Hello,

We build heavy handling robots and need a sealed cycloidal joint reducer, without motor, for the shoulder of a new arm. We will take 600 a year and want to pay no more than 4,000 euros each.

It must reduce by 81 and deliver 5,100 Nm, with peaks of 11,025 Nm. The input runs at 1,750 rpm, briefly 3,000; our motor gives 85 Nm continuously and 180 Nm peak. The joint also carries the arm: 8,820 Nm of tilt, 24,500 N along the axis and 22,950 N across it. Backlash may be 1.5 arcmin at most. We expect 8,000 hours at rated load and speed without regreasing. The joint moves for about a third of each cycle, in any attitude, in dust and hose water (IP65). Limits are 250 mm overall length and 95 kg.

The fixed link has a 329 H7 bore and may come on from either side. Its 350 mm bolt circle has 36 places at 10 degrees: 33 take M10 screws, one takes a 12 mm dowel on a 353 mm circle, and the two at 90 degrees to the dowel are free. The driven link has a 125 mm pilot and fifteen M12 screws on a 240 mm circle, in three groups of five at 12 degrees, with a 16 mm dowel at radius 91 in line with one group's middle.

The motor side follows the 220 mm servo flange: 200 mm pilot, four M12 on 235 mm. Our flexible coupling clamps a 45 h6 shaft end, at least 30 mm of it beyond the flange. Some arms are driven from the output side instead, by a 28 mm shaft with an 8 mm key.

We assume a normal gear maker's works: sheet cutting, welding, cold heading, machining, gear cutting, heat treatment and plain grinding, with outside suppliers for mouldings, forgings, castings, sintered parts, coatings, special grinding and bearings.

**Design reasoning**

**Getting 81 to 1 inside a 329 mm bore**

At 1,750 rpm the output turns at 1,750 / 81 = 21.6 rpm. Taking 85% efficiency, the input needs 5,100 / 81 / 0.85 = 74 Nm, and 160 Nm at the peak. The motor covers both, provided that the bearings are rolling ones. Its 180 Nm would overload the joint, so the drive has to limit it.

A single cycloid stage needs about eighty pins. The largest pin circle I can use is about 285 mm, because the pins go in through a 300 mm bearing seat: 285 + 12 = 297 mm. Eighty pins there have a pitch of 11.2 mm, so 12 mm pins would overlap. I put a spur stage in front. With 2:1 and forty pins the ratio is 1 + 40 x 72 / 36 = 81, and the pins stand 22.4 mm apart. A 4:1 spur stage with twenty pins gives the same ratio, but at the 81 mm centre distance its sun would have a root of about 28.7 mm, which the keyway of the 28 mm bore would cut through. My sun of 36 teeth, module 1.5, has a 50.25 mm root.

The sun drives three planets on three crankshafts. Their eccentrics, with 2.5 mm throw, swing the cycloid discs, and a carrier takes the crank motion to the output. The mesh force acts at 2.5 x 40 = 100 mm radius. A single disc would therefore put 5,100 x 80 / 81 / 0.1 = 50 kN of rotating side load on the main bearings, twice the arm's own. Two discs, 180 degrees apart, cancel it. The lobes stand a quarter pitch off the crank bores, so the second disc is the first one turned over: one part number, which helps the price.

**Carrying the arm within 250 mm**

A separate slewing bearing in front would add some 28 mm of bearing and a 10 mm clamp ring to a unit that is already 220 mm long. Instead, two angular contact bearings, 240 x 300 x 28, stand either side of the discs, back to back, so that their load lines spread outwards against tilt. They also do two small jobs: lips on their outer rings keep the pins from falling inwards, and their inner rings guide the discs. They are a bearing maker's special.

The carrier has to come apart to let the discs in. Three pillars on the output half pass through windows in the discs, with 1.5 mm left at full throw. Six M16 screws of class 12.9 hold the rear half at 100 kN each. With 0.15 friction on degreased faces, at 98 mm radius, that holds 8.8 kNm; the rear half's share of the peak is 5.5 kNm. Three taper pins at 70 mm radius could carry that share alone: 26 kN each on a 16.5 mm section is 123 MPa in shear.

The housing flange lies straight over the pins. Between the bottom of a pin groove and a flange hole there are 21 mm of iron. The two free bolt places become M10 jacking threads.

**Cranks, play and life**

The cranks set the life. At rated torque each passes 5,100 / (3 x 0.081) = 21 kN, or 10.5 kN a bearing. With the discs' couple, the planet's force and the induced thrust I estimate 12.6 kN equivalent. A 33206 taper roller bearing rated 78 kN then lasts (78 / 12.6)^(10/3) = 435 million turns, which is 8,400 hours at 864 rpm. A plain one of 64 kN would give about 4,300, so the purchase text names the high-capacity grade. Caged rollers, 52 x 76, run directly on crank and disc; an outer ring would thin the disc's 9 mm web beside the centre bore.

For backlash, 0.008 mm on each working flank at 100 mm gives about 0.54 arcmin. Rollers graded to 0.003 mm add 0.25. The spur teeth are thinned by 0.1 mm between them, at the planet's 54 mm radius; divided by forty, that is 0.16. The total is 0.95. It also means that unground planet teeth are good enough, which saves an operation. The planets are pressed onto their splines so that no play starts there.

The input shaft has two taper roller bearings of its own, 32912, so the motor must drive it through the flexible coupling. At 3,000 rpm its 70 mm hub passes the front seal at 10.9 m/s. That is near the limit for nitrile lips, so that seal is fluoro rubber, and I give the other two the same.

**What is cast, what is cut and what goes out**

At 600 a year and 4,000 euros I don't want to cut the output carrier from solid: a 48 kg billet would become a part of about 20 kg. Both carrier halves are cast in 42CrMo4, quenched and tempered; the housing is cast in ductile iron. Sand patterns suit this volume better than forging dies. The cover is cast in aluminium A356, at about 4.3 kg. Iron would add 7 kg and use up most of the mass margin.

Discs, cranks, planets and input shaft are 16MnCr5, case-hardened where something rolls or rubs. The ring pins are 100Cr6. The preload spacer and the bearing shims are laser-cut from C45 and ground to the gauged gap, which is cheaper than holding every depth closely.

Two operations go to a form grinder outside: the disc lobes and the housing's pin grooves. The backlash depends on both. Pins are graded to each unit. Taper holes, seats and crank bores of the carrier are ground with the halves joined, so the halves stay a pair for life.

**Building and servicing it**

All but the last step is done from the rear, output face down:

1. Front bearing cups and main bearing go onto the output carrier, then the input shaft, the housing and the first disc.
2. The cranks go in as bench-built groups, then the second disc and the forty pins.
3. The second main bearing and the ground spacer follow, then the rear carrier, its taper pins and screws.
4. Rear cups, shims and circlips set the taper bearings. The planets are pressed on and the cover closes the unit.
5. The unit is turned over for the front seals and filled with about 1.5 kg of grease.

The driven link hides the two vents in the output face, so the cover has two ports of its own. Jacking threads lift off the rear carrier and the cover. There are no cables or hoses; the robot's own pass outside.

**Against the brief**

- Ratio 81: met.
- Rated and peak torque: calculated, to be tested. I estimate 1,900 MPa between lobes and pins at the peak. The driven link needs class 10.9 screws: 15 x 57 kN x 0.15 x 0.12 m = 15.4 kNm.
- Motor torque: 74 and 160 Nm against 85 and 180, if the 85% holds; to be tested. The drive must also limit braking to the joint's peak.
- Speed: to be tested. At rated load 13.6 kW goes in and 2 kW becomes heat, 0.7 kW on average at one-third duty. The heat balance has to be worked out before release, then confirmed by a temperature run.
- Arm loads: to be tested, and the main bearings to be confirmed by their maker. The weak spot is the rear carrier's 12 mm lip, at an estimated 160 MPa under tilt and 235 with the radial load added; an outward pull comes on top. The total, with the notch at the root and fatigue, must be calculated before release, and the lip thickened if it fails.
- Backlash: 0.95 arcmin calculated against 1.5, only with form-ground lobes and grooves; to be measured.
- Life: about 8,400 hours estimated against 8,000. The margin is thin and rests on my load estimate, so the bearing maker must first calculate it from the full loads; to be tested.
- IP65, any attitude, no regreasing: sealed at both ends, but the bare iron outside can rust: the housing needs paint outside its fits, which isn't in the model yet. Whether the grease lasts 8,000 hours isn't shown; its maker must say. All to be tested.
- Length: 220 mm against 250, met.
- Mass: about 84 kg estimated, plus grease, against 95; to be weighed.
- Interfaces: met. Both link patterns are as asked, with 329 h7 spigots either side of the flange and a 125 H7 pilot; the motor side has its 200 H7 pilot and four M12 on 235 mm. The input has a 28 H7 bore with an 8 mm keyway. The 45 h6 end stands 37 mm beyond the motor flange, against 30.
- Price: not costed. Castings, one disc design, unground planet teeth and ground-to-fit spacers serve it; the outside grinding works against it.

I haven't worked out torsional stiffness; it will be measured with the backlash.

design.py (build123d, millimetres) builds the pieces and their assembly, and ends with product, the parts list, where each made piece names the folder of its shop programs. Its other words: bodies: what moves as one, the first standing still; joins: how the copies of a body hold; joints: a tree, each at 0 in the pose drawn; loops: pins that close a linkage; couples: gears, screws, belts and cables; order: each copy with the way it comes from, and how far; show: about six seconds of the product at work; stands: false if it is held, hung or bolted down; mounted: what a wall, door or bench holds; part_of: the larger machine; carries: the load of its use; yearly: how many are made in a year; spec: the ratings, loads, sizes and flows of such a product; tolerances: datums, sizes and fits that matter, by piece. Part 1 of 2:

FILE: design.py
"""Sealed two-stage cycloidal (RV) robot joint reducer: frame 5,100 N m, ratio 81.

Every piece is built about its own axis, z. In the unit, z is the depth behind the output face.
"""
import math

from build123d import *


# Edges
BREAK = 0.5  # usual chamfer of a turned edge
LEAD = 1  # lead-in of seats and bores
MOUTH = 0.3  # chamfer of drilled holes
CORNER, NECK = -0.5, -1  # in a section, a negative edge is a radius
M5 = {30: 0.015, 60: 0.02, 240: 0.035}  # over size of a bearing's seat on a shaft
N7 = 0.035  # under size of a bore that a bearing is pressed into
DRILL_POINT = 140
COARSE = {6: (1, 5), 8: (1.25, 6.8), 10: (1.5, 8.5), 12: (1.75, 10.2), 16: (2, 14)}  # ISO metric thread: pitch, tap drill

# Housing
FLANGE_D, FLANGE_FRONT, FLANGE_BACK, FLANGE_CHAMFER = 370, 52.5, 96, 1.5
SPIGOT_D, NOSE = 329, 8  # h7, locates the host's link on either side
HOUSING_BACK = 123
FLANGE_CIRCLE, FLANGE_PLACES, FLANGE_HOLE = 350, 36, 11  # ISO 273 clearance for M10
FLANGE_ANGLES = [(k + 0.5) * 360 / FLANGE_PLACES for k in range(FLANGE_PLACES)]
JACK_M, JACK_ANGLES = 10, (225, 45)  # jacking threads, tapped right through for a host on either side
FLANGE_DOWEL_D, FLANGE_DOWEL_CIRCLE, FLANGE_DOWEL_ANGLE = 12, 353, 135  # H7, for an ISO 8734 dowel
BOLT_ANGLES = [a for a in FLANGE_ANGLES if a not in (*JACK_ANGLES, FLANGE_DOWEL_ANGLE)]

# Output face
FACE_D = 285
PILOT_D, PILOT_DEPTH = 125, 6  # H7, locates the driven link
OUTPUT_M, OUTPUT_DEPTH, OUTPUT_CIRCLE, OUTPUT_PITCH, OUTPUT_GROUP = 12, 18, 240, 12, 5
FACE_DOWEL_D, FACE_DOWEL_DEPTH, FACE_DOWEL_R, FACE_DOWEL_ANGLE = 16, 20, 91, 180  # H7, for an ISO 8734 dowel
PORT_M, PORT_DEPTH, PORT_CIRCLE, PORT_ANGLES = 6, 12, 150, (34, 214)  # vents while the unit is filled from the cover
PORT_SEAT_D, PORT_SEAT, PLUG_L = 12, 7.5, 10
CARRIER_ANGLE, INPUT_ANGLE = 15, 90

# Lip seals: shaft, bore, width
HUB_D, HUB_FRONT = 70, 6
OUTER_SEAL_OD, OUTER_SEAL_W = 310, 16
INPUT_SEAL_OD, INPUT_SEAL_W, INPUT_SEAL_FRONT = 120, 12, 7
TAIL_D, REAR_SEAL_OD, REAR_SEAL_W = 45, 62, 8  # DIN 3760
OUTER_POCKETS, INPUT_POCKETS = (15, 293, 304), (9, 88, 104)  # in the seals' faces: count, inner and outer diameter
POCKET_DEPTH, POCKET_RIB = 0.5, 2
SEAL_BACK = NOSE + OUTER_SEAL_W

# Cycloid stage. Backlash at the output is 0.95 arcmin: mesh 0.54, rollers 0.25, spur gears 0.16; splines and bearing cups are tight
PINS, PIN_D, PIN_CIRCLE = 40, 12, 285
PIN_PLAY, PIN_END_PLAY = 0.004, 0.2  # pins are graded to each unit's housing and pair of discs, which sets the clearance
LOBES = PINS - 1
THROW = 2.5
RELIEF = 0.025  # the lobes are generated on a pin circle this much smaller in radius,
FULLNESS = 0.014  # by a pin this much smaller in radius: that leaves 0.008 on the working flanks and 0.015 at tips and roots
LOBE_PHASE = 90 / LOBES  # a quarter pitch off the crank bores, so that a disc turned over is half a pitch on
LOBE_KNOTS = (0, 0.04, 0.08, 0.13, 0.21, 0.36)  # where the arcs of half a lobe meet, as parts of a pitch
DISC_ROOM, DISC_PLAY, DISC_BORE = 20, 0.1, 68
DISC_W = DISC_ROOM - DISC_PLAY
MIDDLE = 74  # where the two discs meet
DISCS_FRONT, DISCS_BACK = MIDDLE - DISC_ROOM, MIDDLE + DISC_ROOM
WASHER_D, WASHER_T, WASHER_PLAY = 60, 2, 0.2
ROOM_FRONT, ROOM_BACK = DISCS_FRONT - WASHER_T, DISCS_BACK + WASHER_T  # between the carrier halves; also the pins' land
PIN_L = ROOM_BACK - ROOM_FRONT - PIN_END_PLAY
ECCENTRIC_D, ECCENTRIC_EDGE, CRANK_CORE_D, WAIST_D, WAIST_W = 52, 0.3, 36, 44, 2
ROLLER_D, ROLLER_L, ROLLERS, ROLLER_PLAY = 12, 17.5, 15, 0.003  # rollers are graded to the bores
CAGE_OD = ECCENTRIC_D + 2 * ROLLER_D
CAGE_W = 19.7  # at most: a cage runs between its crank's washer and the other disc, wherever the taper bearings set the crank
BORE_ZONE, GROOVE_ZONE = 0.012, 0.006  # position zones of the crank bores, and of the pin grooves as form-ground
THROW_ZONE = 0.007
CRANK_ANGLE = -LOBES * (CARRIER_ANGLE + LOBE_PHASE) % 360  # where the front eccentrics point

# Spur stage
MODULE, SUN_TEETH, PLANET_TEETH, PRESSURE, BACKLASH = 1.5, 36, 72, 20, 0.05
SUN_D, PLANET_D = MODULE * (SUN_TEETH + 2), MODULE * (PLANET_TEETH + 2)
PLANET_FRONT, PLANET_BACK, PLANET_HUB_D = 137, 149, 38
PULLER_D, PULLER_R, PULLER_ANGLES = 12, 28, (90, 270)  # holes in the planet for a puller's claws
SUN_FRONT, SUN_BACK, SUN_NECK_D = PLANET_FRONT - 1, PLANET_BACK + 1, 48
SPLINE_TEETH = PLANET_TEETH // 4  # four gear teeth to each spline tooth: a planet is in time with its crank whichever way it goes on
SPLINE_MODULE, SPLINE_PRESSURE, SPLINE_TIGHT = 1.5, 25, 0.02
SPLINE_D, SPLINE_NECK_D, SPLINE_BORE, SPLINE_MAJOR = 29, 22.5, 25, 29.4
SPLINE_FRONT, CRANK_BACK, CENTRE_D = 133, 153, 5
INDEX_D, INDEX_DEPTH, INDEX_R = 5, 6, 9  # H7, in the crank's front end: the one datum for both eccentrics and the spline
CRANKS, CRANK_R = 3, MODULE * (SUN_TEETH + PLANET_TEETH) / 2
CRANK_ANGLES = [k * 360 / CRANKS for k in range(CRANKS)]
PILLAR_ANGLES = [a + 180 / CRANKS for a in CRANK_ANGLES]
RATIO = 1 + PINS * PLANET_TEETH / SUN_TEETH

# Main bearings: angular contact, back to back
MAIN_BORE, MAIN_OD, MAIN_W, MAIN_OUTER_W = 240, 300, 28, 19
MAIN_BALL, MAIN_BALLS, MAIN_RIB_D = 18, 40, 264
LIP_T, LIP_L = 1.5, 1.7  # on the outer ring, under the ends of the pins
MAIN_FRONT, MAIN_BACK = DISCS_FRONT - MAIN_W, DISCS_BACK + MAIN_W
MAIN_SEAT_D, HOUSING_BORE = MAIN_BORE + M5[MAIN_BORE], MAIN_OD - N7
SHOULDER_D, SHOULDER_ROOT, SPACER_T = 260, 1, 2  # the spacer is ground to the gauged stack before the carrier is closed, which sets the preload
SPACER_BORE = MAIN_BORE + 2 * SHOULDER_ROOT + 0.2

# Taper roller bearings (ISO 355)
CRANK_BEARING = dict(bore=30, od=62, width=25, cone=25, cup=19.5, roller=7.5, rollers=16, angle=14, lean=12)  # 33206
INPUT_BEARING = dict(bore=60, od=85, width=17, cone=17, cup=14, roller=5.5, rollers=32, angle=12.5, lean=11.6)  # 32912
JOURNAL_D, CRANK_BORE = CRANK_BEARING["bore"] + M5[CRANK_BEARING["bore"]], CRANK_BEARING["od"] - N7  # one bore through both carrier halves
SEAT_D, CENTRE_BORE = INPUT_BEARING["bore"] + M5[INPUT_BEARING["bore"]], INPUT_BEARING["od"]
FRONT_CENTRE_BORE = CENTRE_BORE - N7  # the input's rear cup slides
CRANK_FRONT, PLANET_HUB = ROOM_FRONT - CRANK_BEARING["cone"], ROOM_BACK + CRANK_BEARING["cone"]
CRANK_CUP_FRONT, CRANK_CUP_BACK = ROOM_FRONT - CRANK_BEARING["width"], ROOM_BACK + CRANK_BEARING["width"]
CRANK_RELIEF_D, CRANK_RELIEF_FLOOR = 54, 24
INPUT_CUP_FRONT, INPUT_CUP_BACK, HUB_PASSAGE_D = 24, 115, 78
ABUTMENT_D, HUB_BACK = 65, INPUT_CUP_FRONT - 3  # the hub steps down to the shoulder that the 32912's small end allows, clear of its cage
INPUT_CONE_FRONT, INPUT_CONE_BACK = INPUT_CUP_FRONT + INPUT_BEARING["width"], INPUT_CUP_BACK - INPUT_BEARING["width"]
SHIM_T, SHIM_PLAY, CRANK_SHIM_BORE, INPUT_SHIM_BORE = 1.5, 0.4, 50, 75  # each shim is ground to suit, from 1 to 1.9 thick, which sets its bearings

# Circlips and their grooves (DIN 472 in bores, DIN 471 on shafts)
CRANK_BORE_CLIP = dict(t=2, groove=65, slot=2.15, lug=7.3, wide=5.5, hole=2.5, gap=8.1)
CENTRE_BORE_CLIP = dict(t=3, groove=88.5, slot=3.15, lug=8.6, wide=7.2, hole=3.5, gap=10)
PLANET_CLIP = dict(t=1.5, groove=27.6, slot=1.6, lug=4.8, wide=3.4, hole=2, gap=4.2)
SHAFT_CLIP = dict(t=2, groove=57, slot=2.15, lug=7.4, wide=5.8, hole=2.5, gap=6.3)

# Pillars and rear carrier. The halves are screwed and pinned together before their seats and bores are ground, and stay a pair
PILLAR_IN, PILLAR_OUT, PILLAR_SPREAD, PILLAR_ROUND, PILLAR_ROOT = 66, 100, 15, 15, 3  # centres of the rounded corners
WINDOW_ROUND = PILLAR_ROUND + THROW + 1.5
REAR_SHOULDER, REAR_BACK = MAIN_BACK + SPACER_T, 136  # the lip between them holds the output in: 160 MPa at its root under the rated tilt
TIE_M, TIE_L, TIE_DEPTH, TIE_R, TIE_SPREAD = 16, 60, 41, 98, 13  # class 12.9, tightened to 100 kN each on degreased faces
TIE_HOLE, TIE_SEAT_D, TIE_SEAT, TIE_FREE = 17.5, 26, 119, 13  # the thread starts this far down the pillar, so that 36 of the screw stretch
TIE_ANGLES = [a + side * TIE_SPREAD for a in PILLAR_ANGLES for side in (-1, 1)]
TAPER_D, TAPER_L, TAPER, TAPER_M, TAPER_THREAD = 16, 60, 1 / 50, 10, 18  # ISO 8736 taper pins, with a thread to draw them
TAPER_R, TAPER_FRONT, TAPER_DRIVEN = 70, 70, 1  # each is driven this far past first touch; alone they carry the rear half's share of the peak torque
TAPER_END, TAPER_DRILL, TAPER_FLOOR = TAPER_FRONT - 2, 15.5, TAPER_FRONT - 6  # where the taper of the hole ends, and the drilled room under it
LIFT_R = 106  # jacking threads over the pillars, which lift the rear carrier off
OUTPUT_ANGLES = [a + (k - OUTPUT_GROUP // 2) * OUTPUT_PITCH for a in PILLAR_ANGLES for k in range(OUTPUT_GROUP)]

# Input shaft: H7 bore with a DIN 6885 keyway, for a shaft of 28
BORE_D, KEY_W, KEY_DEPTH, KEY_CORNER = 28, 8, 3.3, 0.5  # corners rounder than the standard's, for the quench; a standard key clears them
BORE_BACK, BORE_RELIEF_D = 80, 28.5  # behind the fit the bore is only room for the broach
SHAFT_BACK = 220  # the tail, 45 h6, stands out of the cover for the clamp hub of the host's bellows coupling

# Rear cover
COVER_D, COVER_BACK = SPIGOT_D - 0.5, 144  # the host's link passes over it onto the rear spigot
COVER_LIP, COVER_PLAY, COVER_ROOM_D, COVER_FLOOR = 116, 0.04, 286, 155
COVER_CROWN_D, COVER_CROWN, TAIL_PASSAGE_D = 298, 164, 54
COVER_M, COVER_SCREW_L, COVER_DEPTH, COVER_CIRCLE, COVER_SCREWS = 6, 25, 14, 314, 12
COVER_HOLE, COVER_SEAT_D, COVER_SEAT = 6.6, 11, 137
COVER_ANGLES = [k * 360 / COVER_SCREWS for k in range(COVER_SCREWS)]
COVER_JACK_ANGLES = (15, 195)  # two of the cover's screws, run into these threads, push it off its O-ring
FILL_CIRCLE, FILL_ANGLES = 276, (90, 270)  # fill or drain, and vent: within reach on the robot
ORING_BORE, ORING_CORD, ORING_D, ORING_SLOT, ORING_FRONT = 290, 3, 295.3, 4, 118  # stretched 2%, squeezed 21%
# The input takes 74 N m rated and 160 peak: a servo of the 220 mm frame. Motor, coupling and coupling housing are the host's. The housing
# repeats the motor's flange and bolts on here; the coupling is flexible, because the input shaft has bearings of its own.
MOTOR_BOSS_D, MOTOR_FACE, MOTOR_PILOT_D, MOTOR_PILOT_FLOOR = 260, 183, 200, 167  # 220 mm servo flange, pilot H7
MOTOR_M, MOTOR_DEPTH, MOTOR_CIRCLE, MOTOR_ANGLES = 12, 20, 235, (45, 135, 225, 315)

# Half sections of the turned pieces: (diameter, depth) or (diameter, depth, edge)
HOUSING = [
    (OUTER_SEAL_OD, NOSE, BREAK), (SPIGOT_D, NOSE, LEAD), (SPIGOT_D, FLANGE_FRONT, -LEAD), (FLANGE_D, FLANGE_FRONT, FLANGE_CHAMFER),
    (FLANGE_D, FLANGE_BACK, FLANGE_CHAMFER), (SPIGOT_D, FLANGE_BACK, -LEAD), (SPIGOT_D, HOUSING_BACK, BREAK), (HOUSING_BORE, HOUSING_BACK, LEAD),
    (HOUSING_BORE, ROOM_BACK, CORNER), (PIN_CIRCLE, ROOM_BACK, BREAK), (PIN_CIRCLE, ROOM_FRONT), (HOUSING_BORE, ROOM_FRONT, CORNER),
    (HOUSING_BORE, SEAL_BACK, LEAD), (OUTER_SEAL_OD, SEAL_BACK, CORNER)]
OUTPUT_CARRIER = [
    (PILOT_D, 0, LEAD), (FACE_D, 0, LEAD), (FACE_D, SEAL_BACK, BREAK), (SHOULDER_D, SEAL_BACK, CORNER), (SHOULDER_D, MAIN_FRONT, BREAK),
    (MAIN_SEAT_D, MAIN_FRONT, CORNER), (MAIN_SEAT_D, ROOM_FRONT, LEAD), (FRONT_CENTRE_BORE, ROOM_FRONT, LEAD), (FRONT_CENTRE_BORE, INPUT_CUP_FRONT, CORNER),
    (HUB_PASSAGE_D, INPUT_CUP_FRONT, BREAK), (HUB_PASSAGE_D, INPUT_SEAL_FRONT + INPUT_SEAL_W, BREAK), (INPUT_SEAL_OD, INPUT_SEAL_FRONT + INPUT_SEAL_W, CORNER),
    (INPUT_SEAL_OD, PILOT_DEPTH, BREAK), (PILOT_D, PILOT_DEPTH, CORNER)]
REAR_CARRIER = [
    (CENTRE_BORE, ROOM_BACK, LEAD), (MAIN_SEAT_D, ROOM_BACK, LEAD), (MAIN_SEAT_D, REAR_SHOULDER, -SHOULDER_ROOT), (SHOULDER_D, REAR_SHOULDER, BREAK),
    (SHOULDER_D, REAR_BACK, BREAK), (CENTRE_BORE, REAR_BACK, LEAD)]
COVER = [
    (COVER_ROOM_D, COVER_LIP, BREAK), (HOUSING_BORE - COVER_PLAY, COVER_LIP, LEAD), (HOUSING_BORE - COVER_PLAY, HOUSING_BACK, CORNER), (COVER_D, HOUSING_BACK, BREAK),
    (COVER_D, COVER_BACK, LEAD), (COVER_CROWN_D, COVER_BACK, -LEAD), (COVER_CROWN_D, COVER_CROWN, 2), (MOTOR_BOSS_D, COVER_CROWN, -2),
    (MOTOR_BOSS_D, MOTOR_FACE, LEAD), (MOTOR_PILOT_D, MOTOR_FACE, BREAK), (MOTOR_PILOT_D, MOTOR_PILOT_FLOOR, CORNER), (REAR_SEAL_OD, MOTOR_PILOT_FLOOR, BREAK),
    (REAR_SEAL_OD, MOTOR_PILOT_FLOOR - REAR_SEAL_W, CORNER), (TAIL_PASSAGE_D, MOTOR_PILOT_FLOOR - REAR_SEAL_W, BREAK), (TAIL_PASSAGE_D, COVER_FLOOR, BREAK),
    (COVER_ROOM_D, COVER_FLOOR, -2)]
INPUT_SHAFT = [
    (BORE_D, HUB_FRONT, BREAK), (HUB_D, HUB_FRONT, LEAD), (HUB_D, HUB_BACK, BREAK), (ABUTMENT_D, HUB_BACK, CORNER),
    (ABUTMENT_D, INPUT_CUP_FRONT, BREAK), (SEAT_D, INPUT_CUP_FRONT, CORNER), (SEAT_D, INPUT_CUP_BACK, LEAD),
    (SUN_NECK_D, INPUT_CUP_BACK, NECK), (SUN_NECK_D, SUN_FRONT, NECK), (SUN_D, SUN_FRONT), (SUN_D, SUN_BACK, BREAK), (TAIL_D, SUN_BACK, CORNER),
    (TAIL_D, SHAFT_BACK, LEAD), (BORE_RELIEF_D, SHAFT_BACK, BREAK), (BORE_RELIEF_D, BORE_BACK), (BORE_D, BORE_BACK)]
CRANKSHAFT = [
    (0, CRANK_FRONT), (JOURNAL_D, CRANK_FRONT, LEAD), (JOURNAL_D, DISCS_FRONT, CORNER), (CRANK_CORE_D, DISCS_FRONT), (CRANK_CORE_D, DISCS_BACK),
    (JOURNAL_D, DISCS_BACK, CORNER), (JOURNAL_D, PLANET_HUB - BREAK, BREAK), (SPLINE_NECK_D, PLANET_HUB - BREAK, NECK), (SPLINE_NECK_D, SPLINE_FRONT, NECK),
    (SPLINE_D, SPLINE_FRONT), (SPLINE_D, CRANK_BACK, BREAK), (0, CRANK_BACK)]
PLANET = [
    (SPLINE_BORE, PLANET_HUB, BREAK), (PLANET_HUB_D, PLANET_HUB, BREAK), (PLANET_HUB_D, PLANET_FRONT, -2), (PLANET_D, PLANET_FRONT, BREAK),
    (PLANET_D, PLANET_BACK, BREAK), (SPLINE_BORE, PLANET_BACK, BREAK)]
WASHER = [(CRANK_BEARING["bore"] + WASHER_PLAY, 0), (WASHER_D, 0), (WASHER_D, WASHER_T), (CRANK_BEARING["bore"] + WASHER_PLAY, WASHER_T, BREAK)]
RING_PIN = [(0, 0), (PIN_D - PIN_PLAY, 0, -BREAK), (PIN_D - PIN_PLAY, PIN_L, -BREAK), (0, PIN_L)]

# Grooves: (floor diameter, front wall, width)
CENTRE_GROOVE = (CENTRE_BORE_CLIP["groove"], INPUT_CUP_BACK + SHIM_T + CENTRE_BORE_CLIP["t"] - CENTRE_BORE_CLIP["slot"], CENTRE_BORE_CLIP["slot"])
CRANK_BORE_GROOVE = (CRANK_BORE_CLIP["groove"], CRANK_CUP_BACK + SHIM_T + CRANK_BORE_CLIP["t"] - CRANK_BORE_CLIP["slot"], CRANK_BORE_CLIP["slot"])
SHAFT_GROOVES = [(SHAFT_CLIP["groove"], INPUT_CONE_FRONT + SHAFT_CLIP["t"] - SHAFT_CLIP["slot"], SHAFT_CLIP["slot"]),
                 (SHAFT_CLIP["groove"], INPUT_CONE_BACK - SHAFT_CLIP["t"], SHAFT_CLIP["slot"])]
PLANET_GROOVE = (PLANET_CLIP["groove"], PLANET_BACK, PLANET_CLIP["slot"])
ORING_GROOVE = (ORING_D, ORING_FRONT, ORING_SLOT)
ECCENTRICS = [(THROW, DISCS_FRONT), (-THROW, MIDDLE)]  # offset along x, front face

ON_BASE = (Align.CENTER, Align.CENTER, Align.MIN)


def polar(radius, angle):
    return radius * math.cos(math.radians(angle)), radius * math.sin(math.radians(angle))


def around(radius, angles, z=0):
    return [(*polar(radius, a), z) for a in angles]


def half_section(corners):
    """The face to revolve about z, with its chamfers and radii."""
    with BuildSketch(Plane.XZ) as section:
        Polygon(*[(d / 2, z) for d, z, *_ in corners], align=None)
        for d, z, edge in (c for c in corners if len(c) == 3):
            corner = section.vertices().sort_by_distance((d / 2, z))[0]
            if edge > 0:
                chamfer(corner, edge)
            else:
                fillet(corner, -edge)
    return section.sketch


def groove_section(groove, from_d):
    floor, front, width = groove
    return half_section([(floor, front), (from_d, front), (from_d, front + width), (floor, front + width)])


def drilled_depth(size, depth):
    """A blind thread is drilled two pitches deeper than it is tapped."""
    return depth + math.ceil(2 * COARSE[size][0] - 0.5)


def hole(steps, mouth=0, point=False):
    """A hole's room, from its mouth along +z: steps of (diameter, depth), a chamfer at the mouth, and a drill's point."""
    corners, z = [(0, 0), (steps[0][0] + 2 * mouth, 0)] if mouth else [(0, 0)], mouth
    for d, depth in steps:
        corners += [(d, z), (d, depth)]
        z = depth
    tip = steps[-1][0] / 2 / math.tan(math.radians(DRILL_POINT / 2)) if point else 0
    with BuildPart() as room:
        revolve(half_section([*corners, (0, z + tip)]), axis=Axis.Z)
    return room.part


def through_hole(d, thick):
    """A hole's room, along +z, with a chamfer at both mouths."""
    with BuildPart() as room:
        revolve(half_section([(0, 0), (d + 2 * MOUTH, 0), (d, MOUTH), (d, thick - MOUTH), (d + 2 * MOUTH, thick), (0, thick)]), axis=Axis.Z)
    return room.part


def tapped_hole(size, depth):
    return hole([(size, depth), (COARSE[size][1], drilled_depth(size, depth))], MOUTH, point=True)


def dowel_hole(d, depth):
    return hole([(d, depth), (d - 0.5, depth + 2)], BREAK, point=True)


def taper_bore(z):
    """Diameter of a taper pin's hole at that depth."""
    return TAPER_D + TAPER * (z - TAPER_FRONT - TAPER_DRIVEN)


def taper_hole(front, back):
    """The part of a taper pin's hole between two depths, with a lead-in at the back."""
    with BuildPart() as room:
        revolve(half_section([(0, front), (taper_bore(front), front), (taper_bore(back - BREAK), back - BREAK), (taper_bore(back) + 2 * BREAK, back), (0, back)]), axis=Axis.Z)
    return room.part


def from_behind(places):
    return [Location(p, (180, 0, 0)) for p in places]


def polar_copies(line, count):
    return [edge.rotate(Axis.Z, k * 360 / count) for k in range(count) for edge in line.edges()]


def involute_outline(module, teeth, pressure, root_d, tip_d, thin):
    """Involute teeth, the first on +x, thinned by so much on the pitch circle."""
    pitch = module * teeth / 2
    base = pitch * math.cos(math.radians(pressure))

    def half_angle(r):
        lean, at_pitch = math.acos(base / r), math.radians(pressure)
        return math.degrees((math.pi * module / 2 - thin) / (2 * pitch) + math.tan(at_pitch) - at_pitch - math.tan(lean) + lean)

    foot = max(root_d / 2 + module / 6, base)
    flank = [(r, half_angle(r)) for r in (foot + (tip_d / 2 - foot) * k / 4 for k in range(5))]
    step = 360 / teeth
    with BuildLine() as tooth:
        Spline(*[polar(r, -half) for r, half in flank])
        ThreePointArc(polar(tip_d / 2, -flank[-1][1]), (tip_d / 2, 0), polar(tip_d / 2, flank[-1][1]))
        Spline(*[polar(r, half) for r, half in reversed(flank)])
        ThreePointArc(polar(foot, flank[0][1]), polar(root_d / 2, step / 2), polar(foot, step - flank[0][1]))
    with BuildSketch() as outline:
        make_face(polar_copies(tooth.line, teeth))
    return outline.sketch


def gap_outline(module, teeth, pressure, blank_d, thin):
    """What a hob takes out of a blank."""
    with BuildSketch() as gaps:
        Circle(blank_d / 2 + module)
        add(involute_outline(module, teeth, pressure, module * (teeth - 2.5), blank_d + module / 5, thin), mode=Mode.SUBTRACT)
    return gaps.sketch


def spline_bore_outline():
    return involute_outline(SPLINE_MODULE, SPLINE_TEETH, SPLINE_PRESSURE, SPLINE_BORE - 0.6, SPLINE_MAJOR, SPLINE_TIGHT)


def lobe_point(turn):
    """Point and direction of the disc's rim, the pins' path less their radius; turn runs from 0 at a root to 1 at the next."""
    t, radius = 2 * math.pi * turn / LOBES, PIN_CIRCLE / 2 - RELIEF
    path = Vector(radius * math.cos(t) - THROW * math.cos(PINS * t), radius * math.sin(t) - THROW * math.sin(PINS * t))
    way = Vector(THROW * PINS * math.sin(PINS * t) - radius * math.sin(t), radius * math.cos(t) - THROW * PINS * math.cos(PINS * t)).normalized()
    return (path + Vector(-way.Y, way.X) * (PIN_D / 2 - FULLNESS)).rotate(Axis.Z, LOBE_PHASE), way.rotate(Axis.Z, LOBE_PHASE)


def lobe_arcs():
    """One lobe, from root to root, as pairs of tangent arcs that keep within 0.001 of the true curve."""
    knots = [lobe_point(turn) for turn in (*LOBE_KNOTS, 0.5, *(1 - t for t in reversed(LOBE_KNOTS)))]
    with BuildLine() as lobe:
        for (start, way), (end, end_way) in zip(knots, knots[1:]):
            chord, bend = end - start, math.asin(end_way.cross(way).Z)
            joint = (start + end) / 2 + Vector(-chord.Y, chord.X) * math.tan(bend / 4) / 2
            first = TangentArc(start, joint, tangent=way)
            TangentArc(joint, end, tangent=first % 1)
    return lobe.line


def cycloid_outline():
    lobe = lobe_arcs()
    with BuildSketch() as outline:
        make_face(polar_copies(lobe, LOBES))
    return outline.sketch


def pillar_outlines(rounding):
    """The three shield-shaped pillars or, with a larger rounding, the discs' windows round them."""
    with BuildSketch() as shield:
        with BuildLine():
            Polyline(polar(PILLAR_OUT, PILLAR_SPREAD), (PILLAR_IN, 0), polar(PILLAR_OUT, -PILLAR_SPREAD))
            ThreePointArc(polar(PILLAR_OUT, -PILLAR_SPREAD), (PILLAR_OUT, 0), polar(PILLAR_OUT, PILLAR_SPREAD))
        make_face()
        offset(amount=rounding)
    with BuildSketch() as shields:
        with PolarLocations(0, CRANKS, PILLAR_ANGLES[0]):
            add(shield.sketch)
    return shields.sketch


# Pieces that are made

def make_housing():
    thick = FLANGE_BACK - FLANGE_FRONT
    with BuildPart() as housing:
        revolve(half_section(HOUSING), axis=Axis.Z)
        with BuildSketch(Plane.XY.offset(ROOM_FRONT)):  # pin grooves, form-ground from the ground seats; sent out for it, as the shop's grinder doesn't index
            with PolarLocations(PIN_CIRCLE / 2, PINS):
                Circle(PIN_D / 2)
        extrude(amount=ROOM_BACK - ROOM_FRONT, mode=Mode.SUBTRACT)
        with Locations(*around(FLANGE_CIRCLE / 2, BOLT_ANGLES, FLANGE_FRONT)):
            add(through_hole(FLANGE_HOLE, thick), mode=Mode.SUBTRACT)
        with Locations(*around(FLANGE_CIRCLE / 2, JACK_ANGLES, FLANGE_FRONT)):
            add(through_hole(JACK_M, thick), mode=Mode.SUBTRACT)
        with Locations(*around(FLANGE_DOWEL_CIRCLE / 2, [FLANGE_DOWEL_ANGLE], FLANGE_FRONT)):
            add(through_hole(FLANGE_DOWEL_D, thick), mode=Mode.SUBTRACT)
        with Locations(*from_behind(around(COVER_CIRCLE / 2, COVER_ANGLES, HOUSING_BACK))):
            add(tapped_hole(COVER_M, COVER_DEPTH), mode=Mode.SUBTRACT)
    return housing.part


def make_output_carrier():
    with BuildPart() as carrier:
        revolve(half_section(OUTPUT_CARRIER), axis=Axis.Z)
        extrude(Plane.XY.offset(ROOM_FRONT) * pillar_outlines(PILLAR_ROUND), amount=ROOM_BACK - ROOM_FRONT, dir=(0, 0, 1))
        roots = carrier.edges().filter_by_position(Axis.Z, ROOM_FRONT - 0.01, ROOM_FRONT + 0.01)
        fillet([e for e in roots if not e.is_closed], PILLAR_ROOT)
        with Locations(*from_behind(around(CRANK_R, CRANK_ANGLES, ROOM_FRONT))):
            add(hole([(CRANK_BORE, ROOM_FRONT - CRANK_CUP_FRONT), (CRANK_RELIEF_D, ROOM_FRONT - CRANK_RELIEF_FLOOR)], BREAK), mode=Mode.SUBTRACT)
        with Locations(*from_behind(around(TIE_R, TIE_ANGLES, ROOM_BACK))):
            add(hole([(TIE_HOLE, TIE_FREE), (TIE_M, TIE_DEPTH), (COARSE[TIE_M][1], drilled_depth(TIE_M, TIE_DEPTH))], MOUTH, point=True), mode=Mode.SUBTRACT)
        with Locations(*around(TAPER_R, PILLAR_ANGLES)):
            add(taper_hole(TAPER_END, ROOM_BACK), mode=Mode.SUBTRACT)
        with Locations(*from_behind(around(TAPER_R, PILLAR_ANGLES, TAPER_END))):
            add(hole([(TAPER_DRILL, TAPER_END - TAPER_FLOOR)], point=True), mode=Mode.SUBTRACT)
        with Locations(*around(OUTPUT_CIRCLE / 2, OUTPUT_ANGLES)):
            add(tapped_hole(OUTPUT_M, OUTPUT_DEPTH), mode=Mode.SUBTRACT)
        with Locations(*around(FACE_DOWEL_R, [FACE_DOWEL_ANGLE])):
            add(dowel_hole(FACE_DOWEL_D, FACE_DOWEL_DEPTH), mode=Mode.SUBTRACT)
        with Locations(*around(PORT_CIRCLE / 2, PORT_ANGLES)):
            add(hole([(PORT_SEAT_D, PORT_SEAT), (PORT_M, PORT_SEAT + PORT_DEPTH), (COARSE[PORT_M][1], ROOM_FRONT)]), mode=Mode.SUBTRACT)
    return carrier.part


def make_rear_carrier():
    thick = REAR_BACK - ROOM_BACK
    with BuildPart() as carrier:
        revolve(half_section(REAR_CARRIER), axis=Axis.Z)
        revolve(groove_section(CENTRE_GROOVE, 0), axis=Axis.Z, mode=Mode.SUBTRACT)
        with Locations(*from_behind(around(CRANK_R, CRANK_ANGLES, REAR_BACK))):
            add(hole([(CRANK_BORE, thick)], BREAK), mode=Mode.SUBTRACT)
        with Locations(*around(CRANK_R, CRANK_ANGLES, CRANK_BORE_GROOVE[1])):
            Cylinder(CRANK_BORE_GROOVE[0] / 2, CRANK_BORE_GROOVE[2], align=ON_BASE, mode=Mode.SUBTRACT)
        with Locations(*around(TAPER_R, PILLAR_ANGLES)):
            add(taper_hole(ROOM_BACK, REAR_BACK), mode=Mode.SUBTRACT)
        with Locations(*from_behind(around(LIFT_R, PILLAR_ANGLES, REAR_BACK))):
            add(hole([(JACK_M, thick)], MOUTH), mode=Mode.SUBTRACT)
        with Locations(*around(TIE_R, TIE_ANGLES, REAR_BACK)):
            CounterBoreHole(TIE_HOLE / 2, TIE_SEAT_D / 2, REAR_BACK - TIE_SEAT, thick)
    return carrier.part


def make_cycloid_disc():
    with BuildPart() as disc:
        with BuildSketch():
            add(cycloid_outline())  # form-ground from the crank bores after hardening; sent out for it, as the shop's grinder has no contour
            Circle(DISC_BORE / 2, mode=Mode.SUBTRACT)
            add(pillar_outlines(WINDOW_ROUND), mode=Mode.SUBTRACT)
            with PolarLocations(CRANK_R, CRANKS):
                Circle(CAGE_OD / 2, mode=Mode.SUBTRACT)
        extrude(amount=DISC_W)
        chamfer([e for e in disc.edges().filter_by(GeomType.CIRCLE) if abs(e.radius - CAGE_OD / 2) < 0.01], BREAK)
    return disc.part


def make_crankshaft():
    centre = half_section([(0, 0), (CENTRE_D, 0), (0, CENTRE_D / 2)])
    with BuildPart() as centre_hole:
        revolve(centre, axis=Axis.Z)
    with BuildPart() as crank:
        revolve(half_section(CRANKSHAFT), axis=Axis.Z)
        for offset_x, front in ECCENTRICS:
            with Locations((offset_x, 0, front)):
                Cylinder(ECCENTRIC_D / 2, DISC_ROOM, align=ON_BASE)
        rims = crank.edges().filter_by(GeomType.CIRCLE).filter_by(lambda e: abs(e.radius - ECCENTRIC_D / 2) < 0.01).sort_by(Axis.Z)
        chamfer([rims[0], rims[-1]], ECCENTRIC_EDGE)
        with BuildSketch(Plane.XZ):  # relief between the eccentrics
            with Locations((WAIST_D / 2, MIDDLE)):
                SlotOverall(ECCENTRIC_D / 2, WAIST_W, align=(Align.MIN, Align.CENTER))
        revolve(axis=Axis.Z, mode=Mode.SUBTRACT)
        revolve(groove_section(PLANET_GROOVE, JOURNAL_D), axis=Axis.Z, mode=Mode.SUBTRACT)
        gaps = gap_outline(SPLINE_MODULE, SPLINE_TEETH, SPLINE_PRESSURE, SPLINE_D, 0)
        extrude(Plane.XY.offset(SPLINE_FRONT - 1) * gaps, amount=CRANK_BACK - SPLINE_FRONT + 1, dir=(0, 0, 1), mode=Mode.SUBTRACT)
        with Locations((0, 0, CRANK_FRONT), *from_behind([(0, 0, CRANK_BACK)])):
            add(centre_hole.part, mode=Mode.SUBTRACT)
        with Locations((INDEX_R, 0, CRANK_FRONT)):
            add(hole([(INDEX_D, INDEX_DEPTH)], MOUTH, point=True), mode=Mode.SUBTRACT)
    return crank.part


def make_planet_gear():
    with BuildPart() as planet:
        revolve(half_section(PLANET), axis=Axis.Z)
        gaps = gap_outline(MODULE, PLANET_TEETH, PRESSURE, PLANET_D, BACKLASH)
        extrude(Plane.XY.offset(PLANET_FRONT) * gaps, amount=PLANET_BACK - PLANET_FRONT, dir=(0, 0, 1), mode=Mode.SUBTRACT)
        extrude(Plane.XY.offset(PLANET_HUB) * spline_bore_outline(), amount=PLANET_BACK - PLANET_HUB, dir=(0, 0, 1), mode=Mode.SUBTRACT)
        with Locations(*around(PULLER_R, PULLER_ANGLES, PLANET_BACK)):
            Hole(PULLER_D / 2, PLANET_BACK - PLANET_FRONT)
    return planet.part


def make_input_shaft():
    with BuildPart() as shaft:
        revolve(half_section(INPUT_SHAFT), axis=Axis.Z)
        for groove in SHAFT_GROOVES:
            revolve(groove_section(groove, HUB_D), axis=Axis.Z, mode=Mode.SUBTRACT)
        gaps = gap_outline(MODULE, SUN_TEETH, PRESSURE, SUN_D, BACKLASH)
        extrude(Plane.XY.offset(SUN_FRONT) * gaps, amount=SUN_BACK - SUN_FRONT, dir=(0, 0, 1), mode=Mode.SUBTRACT)
        with BuildSketch(Plane.XY.offset(HUB_FRONT)):  # keyway
            RectangleRounded(BORE_D / 2 + KEY_DEPTH, KEY_W, KEY_CORNER, align=(Align.MIN, Align.CENTER))
        extrude(amount=SHAFT_BACK - HUB_FRONT, mode=Mode.SUBTRACT)
    return shaft.part


def make_rear_cover():
    with BuildPart() as cover:
        revolve(half_section(COVER), axis=Axis.Z)
        revolve(groove_section(ORING_GROOVE, SPIGOT_D), axis=Axis.Z, mode=Mode.SUBTRACT)
        with Locations(*from_behind(around(COVER_CIRCLE / 2, COVER_ANGLES, COVER_BACK))):
            add(hole([(COVER_SEAT_D, COVER_BACK - COVER_SEAT), (COVER_HOLE, COVER_BACK - HOUSING_BACK)], MOUTH), mode=Mode.SUBTRACT)
        with Locations(*from_behind(around(MOTOR_CIRCLE / 2, MOTOR_ANGLES, MOTOR_FACE))):
            add(tapped_hole(MOTOR_M, MOTOR_DEPTH), mode=Mode.SUBTRACT)
        with Locations(*from_behind(around(COVER_CIRCLE / 2, COVER_JACK_ANGLES, COVER_BACK))):
            add(hole([(COVER_M, COVER_BACK - HOUSING_BACK)], MOUTH), mode=Mode.SUBTRACT)
        with Locations(*from_behind(around(FILL_CIRCLE / 2, FILL_ANGLES, COVER_CROWN))):
            add(hole([(PORT_M, COVER_CROWN - COVER_FLOOR)], MOUTH), mode=Mode.SUBTRACT)
    return cover.part


def make_ring_pin():
    with BuildPart() as pin:
        revolve(half_section(RING_PIN), axis=Axis.Z)
    return pin.part


def make_crank_washer():
    with BuildPart() as washer:
        revolve(half_section(WASHER), axis=Axis.Z)
    return washer.part


def flat_ring(bore, od, thick):
    with BuildPart() as ring:
        with BuildSketch():
            Circle(od / 2)
            Circle(bore / 2, mode=Mode.SUBTRACT)
        extrude(amount=thick)
    return ring.part


def make_preload_spacer():
    return flat_ring(SPACER_BORE, SHOULDER_D, SPACER_T)


def make_input_shim():
    return flat_ring(INPUT_SHIM_BORE, INPUT_BEARING["od"] - SHIM_PLAY, SHIM_T)


def make_crank_shim():
    return flat_ring(CRANK_SHIM_BORE, CRANK_BEARING["od"] - SHIM_PLAY, SHIM_T)


# Pieces that are bought

MAIN_PITCH = (MAIN_BORE + MAIN_OD) / 2


def make_main_bearing_outer_ring():
    """The inner ring's back is at z = 0; this ring's back, with the lip, faces the pins."""
    back, lip_d = MAIN_W - WASHER_T, PIN_CIRCLE - PIN_D - 0.1
    bore, low = lip_d - 2 * LIP_T, MAIN_PITCH + MAIN_BALL - 0.6
    with BuildPart() as ring:
        revolve(half_section([(low, back - MAIN_OUTER_W), (MAIN_OD, back - MAIN_OUTER_W, BREAK), (MAIN_OD, back, -LEAD), (lip_d, back), (lip_d, back + LIP_L),
                              (bore, back + LIP_L), (bore, MAIN_W / 2), (low, MAIN_W / 2)]), axis=Axis.Z)
        with Locations((0, 0, MAIN_W / 2)):
            Torus(MAIN_PITCH / 2, MAIN_BALL / 2 + 0.03, mode=Mode.SUBTRACT)
    return ring.part


def make_main_bearing_inner_ring():
    """With its balls and their cage."""
    low = MAIN_PITCH - MAIN_BALL + 0.6
    with BuildPart() as ring:
        revolve(half_section([(MAIN_BORE, 0, -LEAD), (MAIN_RIB_D, 0, BREAK), (MAIN_RIB_D, MAIN_W / 2), (low, MAIN_W / 2), (low, MAIN_W, BREAK), (MAIN_BORE, MAIN_W, BREAK)]), axis=Axis.Z)
        with Locations((0, 0, MAIN_W / 2)):
            Torus(MAIN_PITCH / 2, MAIN_BALL / 2 - 0.2, mode=Mode.SUBTRACT)
        revolve(half_section([(MAIN_PITCH - 3, 3.5), (MAIN_PITCH + 3, 3.5), (MAIN_PITCH + 3, MAIN_W / 2 + 2), (MAIN_PITCH - 3, MAIN_W / 2 + 2)]), axis=Axis.Z)
        with Locations((0, 0, MAIN_W / 2)):
            with PolarLocations(MAIN_PITCH / 2, MAIN_BALLS):
                Sphere(MAIN_BALL / 2)
    return ring.part


def taper_apex(b):
    """Where the cones of a taper roller bearing meet, and how far from there the rollers' middle lies. The cup's back is at z = 0."""
    reach = (b["bore"] + b["od"]) / 4 / math.sin(math.radians(b["lean"]))
    return b["width"] - 0.53 * b["cone"] - reach * math.cos(math.radians(b["lean"])), reach


def make_taper_cup(b):
    apex, slope = taper_apex(b)[0], math.tan(math.radians(b["angle"]))
    with BuildPart() as cup:
        revolve(half_section([(0.08 - 2 * apex * slope, 0), (b["od"], 0, -LEAD), (b["od"], b["cup"]), (0.08 + 2 * (b["cup"] - apex) * slope, b["cup"])]), axis=Axis.Z)
    return cup.part


def make_taper_cone(b):
    """The inner ring with its rollers and cage."""
    (apex, reach), half = taper_apex(b), math.radians(b["angle"] - b["lean"])
    long, slope = 0.68 * b["cone"], math.tan(math.radians(b["lean"]) - half)
    front, low, high = b["width"] - b["cone"], b["width"] - 0.87 * b["cone"], b["width"] - 0.19 * b["cone"]
    d_low, d_high = (2 * (z - apex) * slope + 0.1 for z in (low, high))
    cage, flare = (b["bore"] + b["od"]) / 4 + 0.2 * b["roller"], 0.41 * b["cone"] * math.tan(math.radians(b["lean"]))
    with BuildPart() as cone:
        with Locations((0, 0, (low + high) / 2)):
            Cone(cage - flare, cage + flare, 0.82 * b["cone"])
            Cone(cage - flare - 0.12 * b["roller"], cage + flare - 0.12 * b["roller"], 0.82 * b["cone"], mode=Mode.SUBTRACT)
        with Locations(*[Rot(0, 0, 360 * k / b["rollers"]) * Pos(0, 0, apex) * Rot(0, b["lean"], 0) * Pos(0, 0, reach) for k in range(b["rollers"])]):
            Cone((reach - long / 2) * math.tan(half), (reach + long / 2) * math.tan(half), long)
        small, large = d_low + 0.24 * b["roller"], d_high + 0.7 * b["roller"]
        revolve(half_section([(b["bore"], front, -BREAK), (small, front), (small, low), (d_low, low), (d_high, high), (large, high), (large, b["width"]), (b["bore"], b["width"], -LEAD)]), axis=Axis.Z)
    return cone.part


def make_roller_cage():
    pitch = ECCENTRIC_D + ROLLER_D
    bore, bars, rim, wall = ECCENTRIC_D + 3, pitch + 5, CAGE_OD - 3, 1
    with BuildPart() as cage:
        revolve(half_section([(bore, 0), (rim, 0), (rim, CAGE_W), (bore, CAGE_W), (bore, CAGE_W - wall), (bars, CAGE_W - wall), (bars, wall), (bore, wall)]), axis=Axis.Z)
        with Locations((0, 0, CAGE_W / 2)):
            with PolarLocations(pitch / 2, ROLLERS):
                Cylinder((ROLLER_D - ROLLER_PLAY) / 2, ROLLER_L)
    return cage.part


def make_lip_seal(shaft, od, width, pockets=None):
    """The air side is at z = 0. The seals in the output face have a dust lip, and pockets between ribs."""
    size = 2 * min(width, (od - shaft) / 2)
    case = [(0.04, 0), (0, 0.05), (0, 0.9), (0.07, 1), (0.2, 1), (0.24, 0.95), (0.24, 0.28)]
    lip = [(0.3, 0.28), (0.25, 0.42), (0.3, 0.56), (0.3, 0.76), (0.36, 0.8), (0.36, 0.88), (0.3, 0.95), (0.23, 0.95), (0, 0.72), (0.2, 0.28)]
    lip += [(0, 0.1), (0, 0.03), (0.15, 0)] if pockets else [(0.22, 0)]
    with BuildPart() as seal:
        revolve(half_section([(od - a * size, b * width) for a, b in case] + [(shaft + a * size, b * width) for a, b in lip]), axis=Axis.Z)
        with Locations((0, 0, 0.66 * width)):
            Torus((shaft + 0.34 * size) / 2, 0.035 * size)  # garter spring
        if pockets:
            count, inner, outer = pockets
            with BuildSketch():
                Circle(outer / 2)
                Circle(inner / 2, mode=Mode.SUBTRACT)
                with PolarLocations((inner + outer) / 4, count):
                    Rectangle(outer - inner, POCKET_RIB, mode=Mode.SUBTRACT)
            extrude(amount=POCKET_DEPTH, mode=Mode.SUBTRACT)
    return seal.part


def make_bore_circlip(c):
    outer = c["groove"] / 2
    reach, across = outer - c["lug"] + c["hole"], c["gap"] / 2 + c["hole"]
    turn = math.asin(across / reach)
    with BuildPart() as ring:
        with BuildSketch() as flat:
            Circle(outer + c["wide"])
            with Locations((0, -0.2 * c["wide"])):
                Circle(outer - 0.8 * c["wide"], mode=Mode.SUBTRACT)
            with Locations(Rot(0, 0, math.degrees(turn)) * Pos(-c["gap"] / 4, -outer)):
                Rectangle(2 * c["hole"] + c["gap"] / 2, 2 * c["lug"])
            mirror(about=Plane.YZ)
            Circle(outer, mode=Mode.INTERSECT)
            Rectangle(c["gap"], 2 * outer, align=(Align.CENTER, Align.MAX), mode=Mode.SUBTRACT)
            fillet(flat.vertices(), 0.2 * c["wide"])
            with Locations(*[(side * across, -reach * math.cos(turn)) for side in (-1, 1)]):
                Circle(c["hole"] / 2, mode=Mode.SUBTRACT)
        extrude(amount=c["t"])
    return ring.part


def make_shaft_circlip(c):
    inner, across = c["groove"] / 2, c["gap"] / 2 + c["hole"]
    with BuildPart() as ring:
        with BuildSketch() as flat:
            with Locations((0, 0.2 * c["wide"])):
                Circle(inner + 0.8 * c["wide"])
            with Locations((-across, -0.6 * inner), (across, -0.6 * inner)):
                Rectangle(2 * c["hole"], inner + c["lug"], align=(Align.CENTER, Align.MAX))
            Circle(inner + c["lug"], mode=Mode.INTERSECT)
            Circle(inner, mode=Mode.SUBTRACT)
            Rectangle(c["gap"], inner + 2 * c["lug"], align=(Align.CENTER, Align.MAX), mode=Mode.SUBTRACT)
            fillet(flat.vertices(), 0.15 * c["wide"])
            down = math.sqrt((inner + c["lug"] - c["hole"]) ** 2 - across**2)
            with Locations((-across, -down), (across, -down)):
                Circle(c["hole"] / 2, mode=Mode.SUBTRACT)
        extrude(amount=c["t"])
    return ring.part


def make_cap_screw(size, length):
    """ISO 4762."""
    head, key = {6: (10, 5), 16: (24, 14)}[size]
    with BuildPart() as screw:
        revolve(half_section([(0, -length), (size, -length, 0.6), (size, 0), (head, 0), (head, size, size / 12), (0, size)]), axis=Axis.Z)
        with BuildSketch(Plane.XY.offset(size)):
            RegularPolygon(key / 2, 6, major_radius=False)
        extrude(amount=-0.55 * size, mode=Mode.SUBTRACT)
    return screw.part


def make_taper_pin():
    """ISO 8736; the small end is at z = 0."""
    with BuildPart() as pin:
        revolve(half_section([(0, 0), (TAPER_D, 0, LEAD), (TAPER_D + TAPER * TAPER_L, TAPER_L, LEAD), (0, TAPER_L)]), axis=Axis.Z)
        with Locations(*from_behind([(0, 0, TAPER_L)])):
            add(tapped_hole(TAPER_M, TAPER_THREAD), mode=Mode.SUBTRACT)
    return pin.part


def make_o_ring():
    with BuildPart() as ring:
        Torus((ORING_D + ORING_CORD) / 2, ORING_CORD / 2)
    return ring.part


BONDED_BORE, BONDED_WEB, BONDED_OD, BONDED_T = 6.7, 8.25, 11, 1


def make_bonded_seal_lip():
    with BuildPart() as lip:
        revolve(half_section([(BONDED_BORE, 0.3), (BONDED_BORE + 0.4, -0.15), (BONDED_WEB - 0.02, 0), (BONDED_WEB - 0.02, BONDED_T), (BONDED_BORE + 0.4, BONDED_T + 0.15),
                              (BONDED_BORE, BONDED_T - 0.3)]), axis=Axis.Z)
    return lip.part


# Places
UNIT = Pos(0, 0, FLANGE_D / 2) * Rot(-90, 0, 0)
CARRIER = UNIT * Rot(0, 0, CARRIER_ANGLE)
INPUT = UNIT * Rot(0, 0, INPUT_ANGLE)
CRANK_PLACES = [UNIT * Pos(polar(CRANK_R, CARRIER_ANGLE + a)) * Rot(0, 0, CRANK_ANGLE) for a in CRANK_ANGLES]
DISC_PLACES = [UNIT * Pos(polar(offset_x, CRANK_ANGLE)) * Rot(0, 0, CARRIER_ANGLE) for offset_x, _ in ECCENTRICS]
PORT_PLACES = [CARRIER * place for place in from_behind(around(PORT_CIRCLE / 2, PORT_ANGLES, PORT_SEAT))]
PORT_PLACES += [UNIT * Pos(p) for p in around(FILL_CIRCLE / 2, FILL_ANGLES, COVER_CROWN)]
CAGE_PLACES = [crank * Pos(offset_x, 0, z + (DISC_ROOM - CAGE_W) / 2) for crank in CRANK_PLACES for offset_x, z in ECCENTRICS]


def at(z):
    return Pos(0, 0, z)


def over(z):
    return Pos(0, 0, z) * Rot(180, 0, 0)

if __name__ == "__main__":
    disc, crankshaft, planet, ring_pin, washer = make_cycloid_disc(), make_crankshaft(), make_planet_gear(), make_ring_pin(), make_crank_washer()
    main_outer, main_inner, cage = make_main_bearing_outer_ring(), make_main_bearing_inner_ring(), make_roller_cage()
    crank_cup, crank_cone = make_taper_cup(CRANK_BEARING), make_taper_cone(CRANK_BEARING)
    input_cup, input_cone = make_taper_cup(INPUT_BEARING), make_taper_cone(INPUT_BEARING)
    crank_shim, crank_clip = make_crank_shim(), make_bore_circlip(CRANK_BORE_CLIP)
    planet_clip, shaft_clip, taper_pin = make_shaft_circlip(PLANET_CLIP), make_shaft_circlip(SHAFT_CLIP), make_taper_pin()
    tie_screw, cover_screw, plug = make_cap_screw(TIE_M, TIE_L), make_cap_screw(COVER_M, COVER_SCREW_L), make_cap_screw(PORT_M, PLUG_L)
    bonded_ring, bonded_lip = flat_ring(BONDED_WEB, BONDED_OD, BONDED_T), make_bonded_seal_lip()
    main_places = [at(MAIN_FRONT), over(MAIN_BACK)]
    input_places = [at(INPUT_CUP_FRONT), over(INPUT_CUP_BACK)]
    crank_bearing_places = [crank * end for crank in CRANK_PLACES for end in (at(CRANK_CUP_FRONT), over(CRANK_CUP_BACK))]
    assembly = Compound(children=[
        UNIT * make_housing(),  # Housing-1
        CARRIER * make_output_carrier(),  # Output carrier-1
        CARRIER * make_rear_carrier(),  # Rear carrier-1
        INPUT * make_input_shaft(),  # Input shaft-1
        UNIT * make_rear_cover(),  # Rear cover-1
        DISC_PLACES[0] * at(DISCS_FRONT + DISC_PLAY / 2) * disc,  # Cycloid disc-1
        DISC_PLACES[1] * over(DISCS_BACK - DISC_PLAY / 2) * disc,  # Cycloid disc-2
        *[UNIT * at(ROOM_FRONT + PIN_END_PLAY / 2) * place * ring_pin for place in PolarLocations(PIN_CIRCLE / 2, PINS)],  # Ring pin
        *[crank * crankshaft for crank in CRANK_PLACES],  # Crankshaft
        *[crank * planet for crank in CRANK_PLACES],  # Planet gear
        *[crank * end * washer for crank in CRANK_PLACES for end in (at(ROOM_FRONT), over(ROOM_BACK))],  # Crank washer
        CARRIER * at(MAIN_BACK) * make_preload_spacer(),  # Preload spacer-1
        *[UNIT * place * main_outer for place in main_places],  # Main bearing outer ring
        *[UNIT * place * main_inner for place in main_places],  # Main bearing inner ring
        *[place * cage for place in CAGE_PLACES],  # Roller cage
        *[place * crank_cup for place in crank_bearing_places],  # Crank bearing outer ring
        *[place * crank_cone for place in crank_bearing_places],  # Crank bearing inner ring
        *[INPUT * place * input_cup for place in input_places],  # Input bearing outer ring
        *[INPUT * place * input_cone for place in input_places],  # Input bearing inner ring
        *[crank * at(CRANK_CUP_BACK) * crank_shim for crank in CRANK_PLACES],  # Crank shim
        *[crank * at(CRANK_CUP_BACK + SHIM_T) * crank_clip for crank in CRANK_PLACES],  # Crank bore circlip
        CARRIER * at(INPUT_CUP_BACK) * make_input_shim(),  # Input shim-1
        CARRIER * at(INPUT_CUP_BACK + SHIM_T) * make_bore_circlip(CENTRE_BORE_CLIP),  # Centre bore circlip-1
        *[INPUT * at(z) * shaft_clip for z in (INPUT_CONE_FRONT, INPUT_CONE_BACK - SHAFT_CLIP["t"])],  # Shaft circlip
        *[crank * at(PLANET_BACK) * planet_clip for crank in CRANK_PLACES],  # Planet circlip
        *[CARRIER * Pos(p) * taper_pin for p in around(TAPER_R, PILLAR_ANGLES, TAPER_FRONT)],  # Taper pin
        *[CARRIER * Pos(p) * tie_screw for p in around(TIE_R, TIE_ANGLES, TIE_SEAT)],  # Carrier screw
        *[UNIT * Pos(p) * cover_screw for p in around(COVER_CIRCLE / 2, COVER_ANGLES, COVER_SEAT)],  # Cover screw
        UNIT * at(ORING_FRONT + ORING_SLOT / 2) * make_o_ring(),  # Cover O-ring-1
        UNIT * at(NOSE) * Rot(0, 0, 180) * make_lip_seal(FACE_D, OUTER_SEAL_OD, OUTER_SEAL_W, OUTER_POCKETS),  # Output seal-1
        UNIT * at(INPUT_SEAL_FRONT) * make_lip_seal(HUB_D, INPUT_SEAL_OD, INPUT_SEAL_W, INPUT_POCKETS),  # Input seal-1
        UNIT * over(MOTOR_PILOT_FLOOR) * make_lip_seal(TAIL_D, REAR_SEAL_OD, REAR_SEAL_W),  # Rear seal-1
        *[place * bonded_ring for place in PORT_PLACES],  # Bonded seal ring
        *[place * bonded_lip for place in PORT_PLACES],  # Bonded seal lip
        *[place * at(BONDED_T) * plug for place in PORT_PLACES],  # Grease plug
    ])


def copies(name, *numbers):
    return [f"{name}-{n}" for n in numbers]


def every(name, count):
    return copies(name, *range(1, count + 1))


def spot(place):
    return [round(v, 4) for v in place.position]


def hinge(name, on, moves, place):
    return {"name": name, "type": "hinge", "on": on, "moves": moves, "at": spot(place), "axis": REAR}


def bearing(name, *numbers):
    return copies(f"{name} bearing outer ring", *numbers) + copies(f"{name} bearing inner ring", *numbers)


def put(names, way, travel):
    return {"put": names, "from": way, "travel": travel}


def crank_group(k):
    front, back = 2 * k - 1, 2 * k
    return {"group": f"crank {k}", "steps": [
        {"put": [f"Crankshaft-{k}"]},
        put([f"Roller cage-{front}"], FRONT, 50), put([f"Crank washer-{front}"], FRONT, 30), put([f"Crank bearing inner ring-{front}"], FRONT, 30),
        put([f"Roller cage-{back}"], REAR, 90), put([f"Crank washer-{back}"], REAR, 70), put([f"Crank bearing inner ring-{back}"], REAR, 70)]}


def bought(name, material, finish, grams):
    return {"bought": name, "material": material, "finish": finish, "grams": grams}


def placed(points, zone, **more):
    return [{"at": [round(v, 4) for v in p], "position": zone, **more} for p in points]


FRONT, REAR = [0, -1, 0], [0, 1, 0]
THREE = range(1, CRANKS + 1)
RATED_NM, PEAK_NM, TILT_NM, AXIAL_N, RADIAL_N, EFFICIENCY = 5100, 11025, 8820, 24500, 22950, 0.85
GEAR_STEEL = "case-hardening steel 16MnCr5"
CARRIER_STEEL = "alloy steel 42CrMo4"
# Main bearings and roller cages are a bearing maker's specials for such reducers; the main bearing has the outer sizes of a 71848.
MAIN_BEARING = f"angular contact ball bearing {MAIN_BORE} x {MAIN_OD} x {MAIN_W}, RV main bearing with pin lip"
# The crank bearings set the unit's life: a 33206 of the plain grade doesn't last the rated 8,000 hours.
CRANK_TAPER = "taper roller bearing 33206, 30 x 62 x 25, high-capacity grade, dynamic rating 78 kN or more"
BROWN = "#5a452c rubber"

product = {
    "name": "Sealed cycloidal (RV) robot joint reducer, 5,100 N m, ratio 81",
    "yearly": 600,
    "pieces": {
        "Housing": {"folder": "housing", "material": "ductile iron", "finish": "bright steel"},
        "Output carrier": {"folder": "output_carrier", "material": CARRIER_STEEL, "finish": "bright steel"},
        "Rear carrier": {"folder": "rear_carrier", "material": CARRIER_STEEL, "finish": "bright steel"},
        "Input shaft": {"folder": "input_shaft", "material": GEAR_STEEL, "finish": "bright steel"},
        "Rear cover": {"folder": "rear_cover", "material": "aluminium A356", "finish": "aluminium"},
        "Cycloid disc": {"folder": "cycloid_disc", "material": GEAR_STEEL, "finish": "ground steel"},
        "Ring pin": {"folder": "ring_pin", "material": "bearing steel 100Cr6", "finish": "ground steel"},
        "Crankshaft": {"folder": "crankshaft", "material": GEAR_STEEL, "finish": "ground steel"},
        "Planet gear": {"folder": "planet_gear", "material": GEAR_STEEL, "finish": "steel"},
        "Crank washer": {"folder": "crank_washer", "material": "bearing steel 100Cr6", "finish": "ground steel"},
        "Preload spacer": {"folder": "preload_spacer", "material": "steel C45", "finish": "ground steel"},
        "Input shim": {"folder": "input_shim", "material": "steel C45", "finish": "ground steel"},
        "Crank shim": {"folder": "crank_shim", "material": "steel C45", "finish": "ground steel"},
        "Main bearing outer ring": bought(MAIN_BEARING, "bearing steel 100Cr6", "ground steel", 1050),
        "Main bearing inner ring": bought(MAIN_BEARING, "bearing steel 100Cr6", "ground steel", 2350),
        "Roller cage": bought(f"roller and cage bearing K {ECCENTRIC_D} x {CAGE_OD} x {CAGE_W}", "bearing steel 100Cr6", "ground steel", 265),
        "Crank bearing outer ring": bought(CRANK_TAPER, "bearing steel 100Cr6", "ground steel", 110),
        "Crank bearing inner ring": bought(CRANK_TAPER, "bearing steel 100Cr6", "ground steel", 240),
        "Input bearing outer ring": bought("taper roller bearing 32912, 60 x 85 x 17", "bearing steel 100Cr6", "ground steel", 90),
        "Input bearing inner ring": bought("taper roller bearing 32912, 60 x 85 x 17", "bearing steel 100Cr6", "ground steel", 195),
        "Crank bore circlip": bought("bore circlip DIN 472 62 x 2, groove 65 x 2.15", "spring steel", "blackened spring steel", 12),
        "Centre bore circlip": bought("bore circlip DIN 472 85 x 3, groove 88.5 x 3.15", "spring steel", "blackened spring steel", 32),
        "Shaft circlip": bought("shaft circlip DIN 471 60 x 2, groove 57 x 2.15", "spring steel", "blackened spring steel", 13),
        "Planet circlip": bought("shaft circlip DIN 471 29 x 1.5, groove 27.6 x 1.6", "spring steel", "blackened spring steel", 3),
        "Taper pin": bought(f"taper pin with internal thread {TAPER_D} x {TAPER_L}, ground steel, ISO 8736 A", "steel", "ground steel", 92),
        "Carrier screw": {"bought": f"ISO4762 M{TIE_M}x{TIE_L}", "material": "alloy steel, class 12.9", "finish": "blackened steel"},
        "Cover screw": {"bought": f"ISO4762 M{COVER_M}x{COVER_SCREW_L}", "finish": "zinc steel"},
        "Grease plug": {"bought": f"ISO4762 M{PORT_M}x{PLUG_L}", "finish": "zinc steel"},
        "Cover O-ring": {"bought": f"ORING {ORING_BORE}x{ORING_CORD}", "material": "rubber NBR"},
        "Output seal": bought(f"rotary shaft seal {FACE_D} x {OUTER_SEAL_OD} x {OUTER_SEAL_W}, type AS, FKM", "rubber FKM", BROWN, 330),
        "Input seal": bought(f"rotary shaft seal {HUB_D} x {INPUT_SEAL_OD} x {INPUT_SEAL_W}, type AS, FKM", "rubber FKM", BROWN, 130),
        "Rear seal": bought(f"rotary shaft seal {TAIL_D} x {REAR_SEAL_OD} x {REAR_SEAL_W}, type A, FKM", "rubber FKM", BROWN, 25),
        "Bonded seal ring": bought("bonded seal M6, 6.7 x 11 x 1, nitrile, 400 bar", "zinc steel", "zinc steel", 0.3),
        "Bonded seal lip": bought("bonded seal M6, 6.7 x 11 x 1, nitrile, 400 bar", "rubber NBR", "black", 0.02),
    },
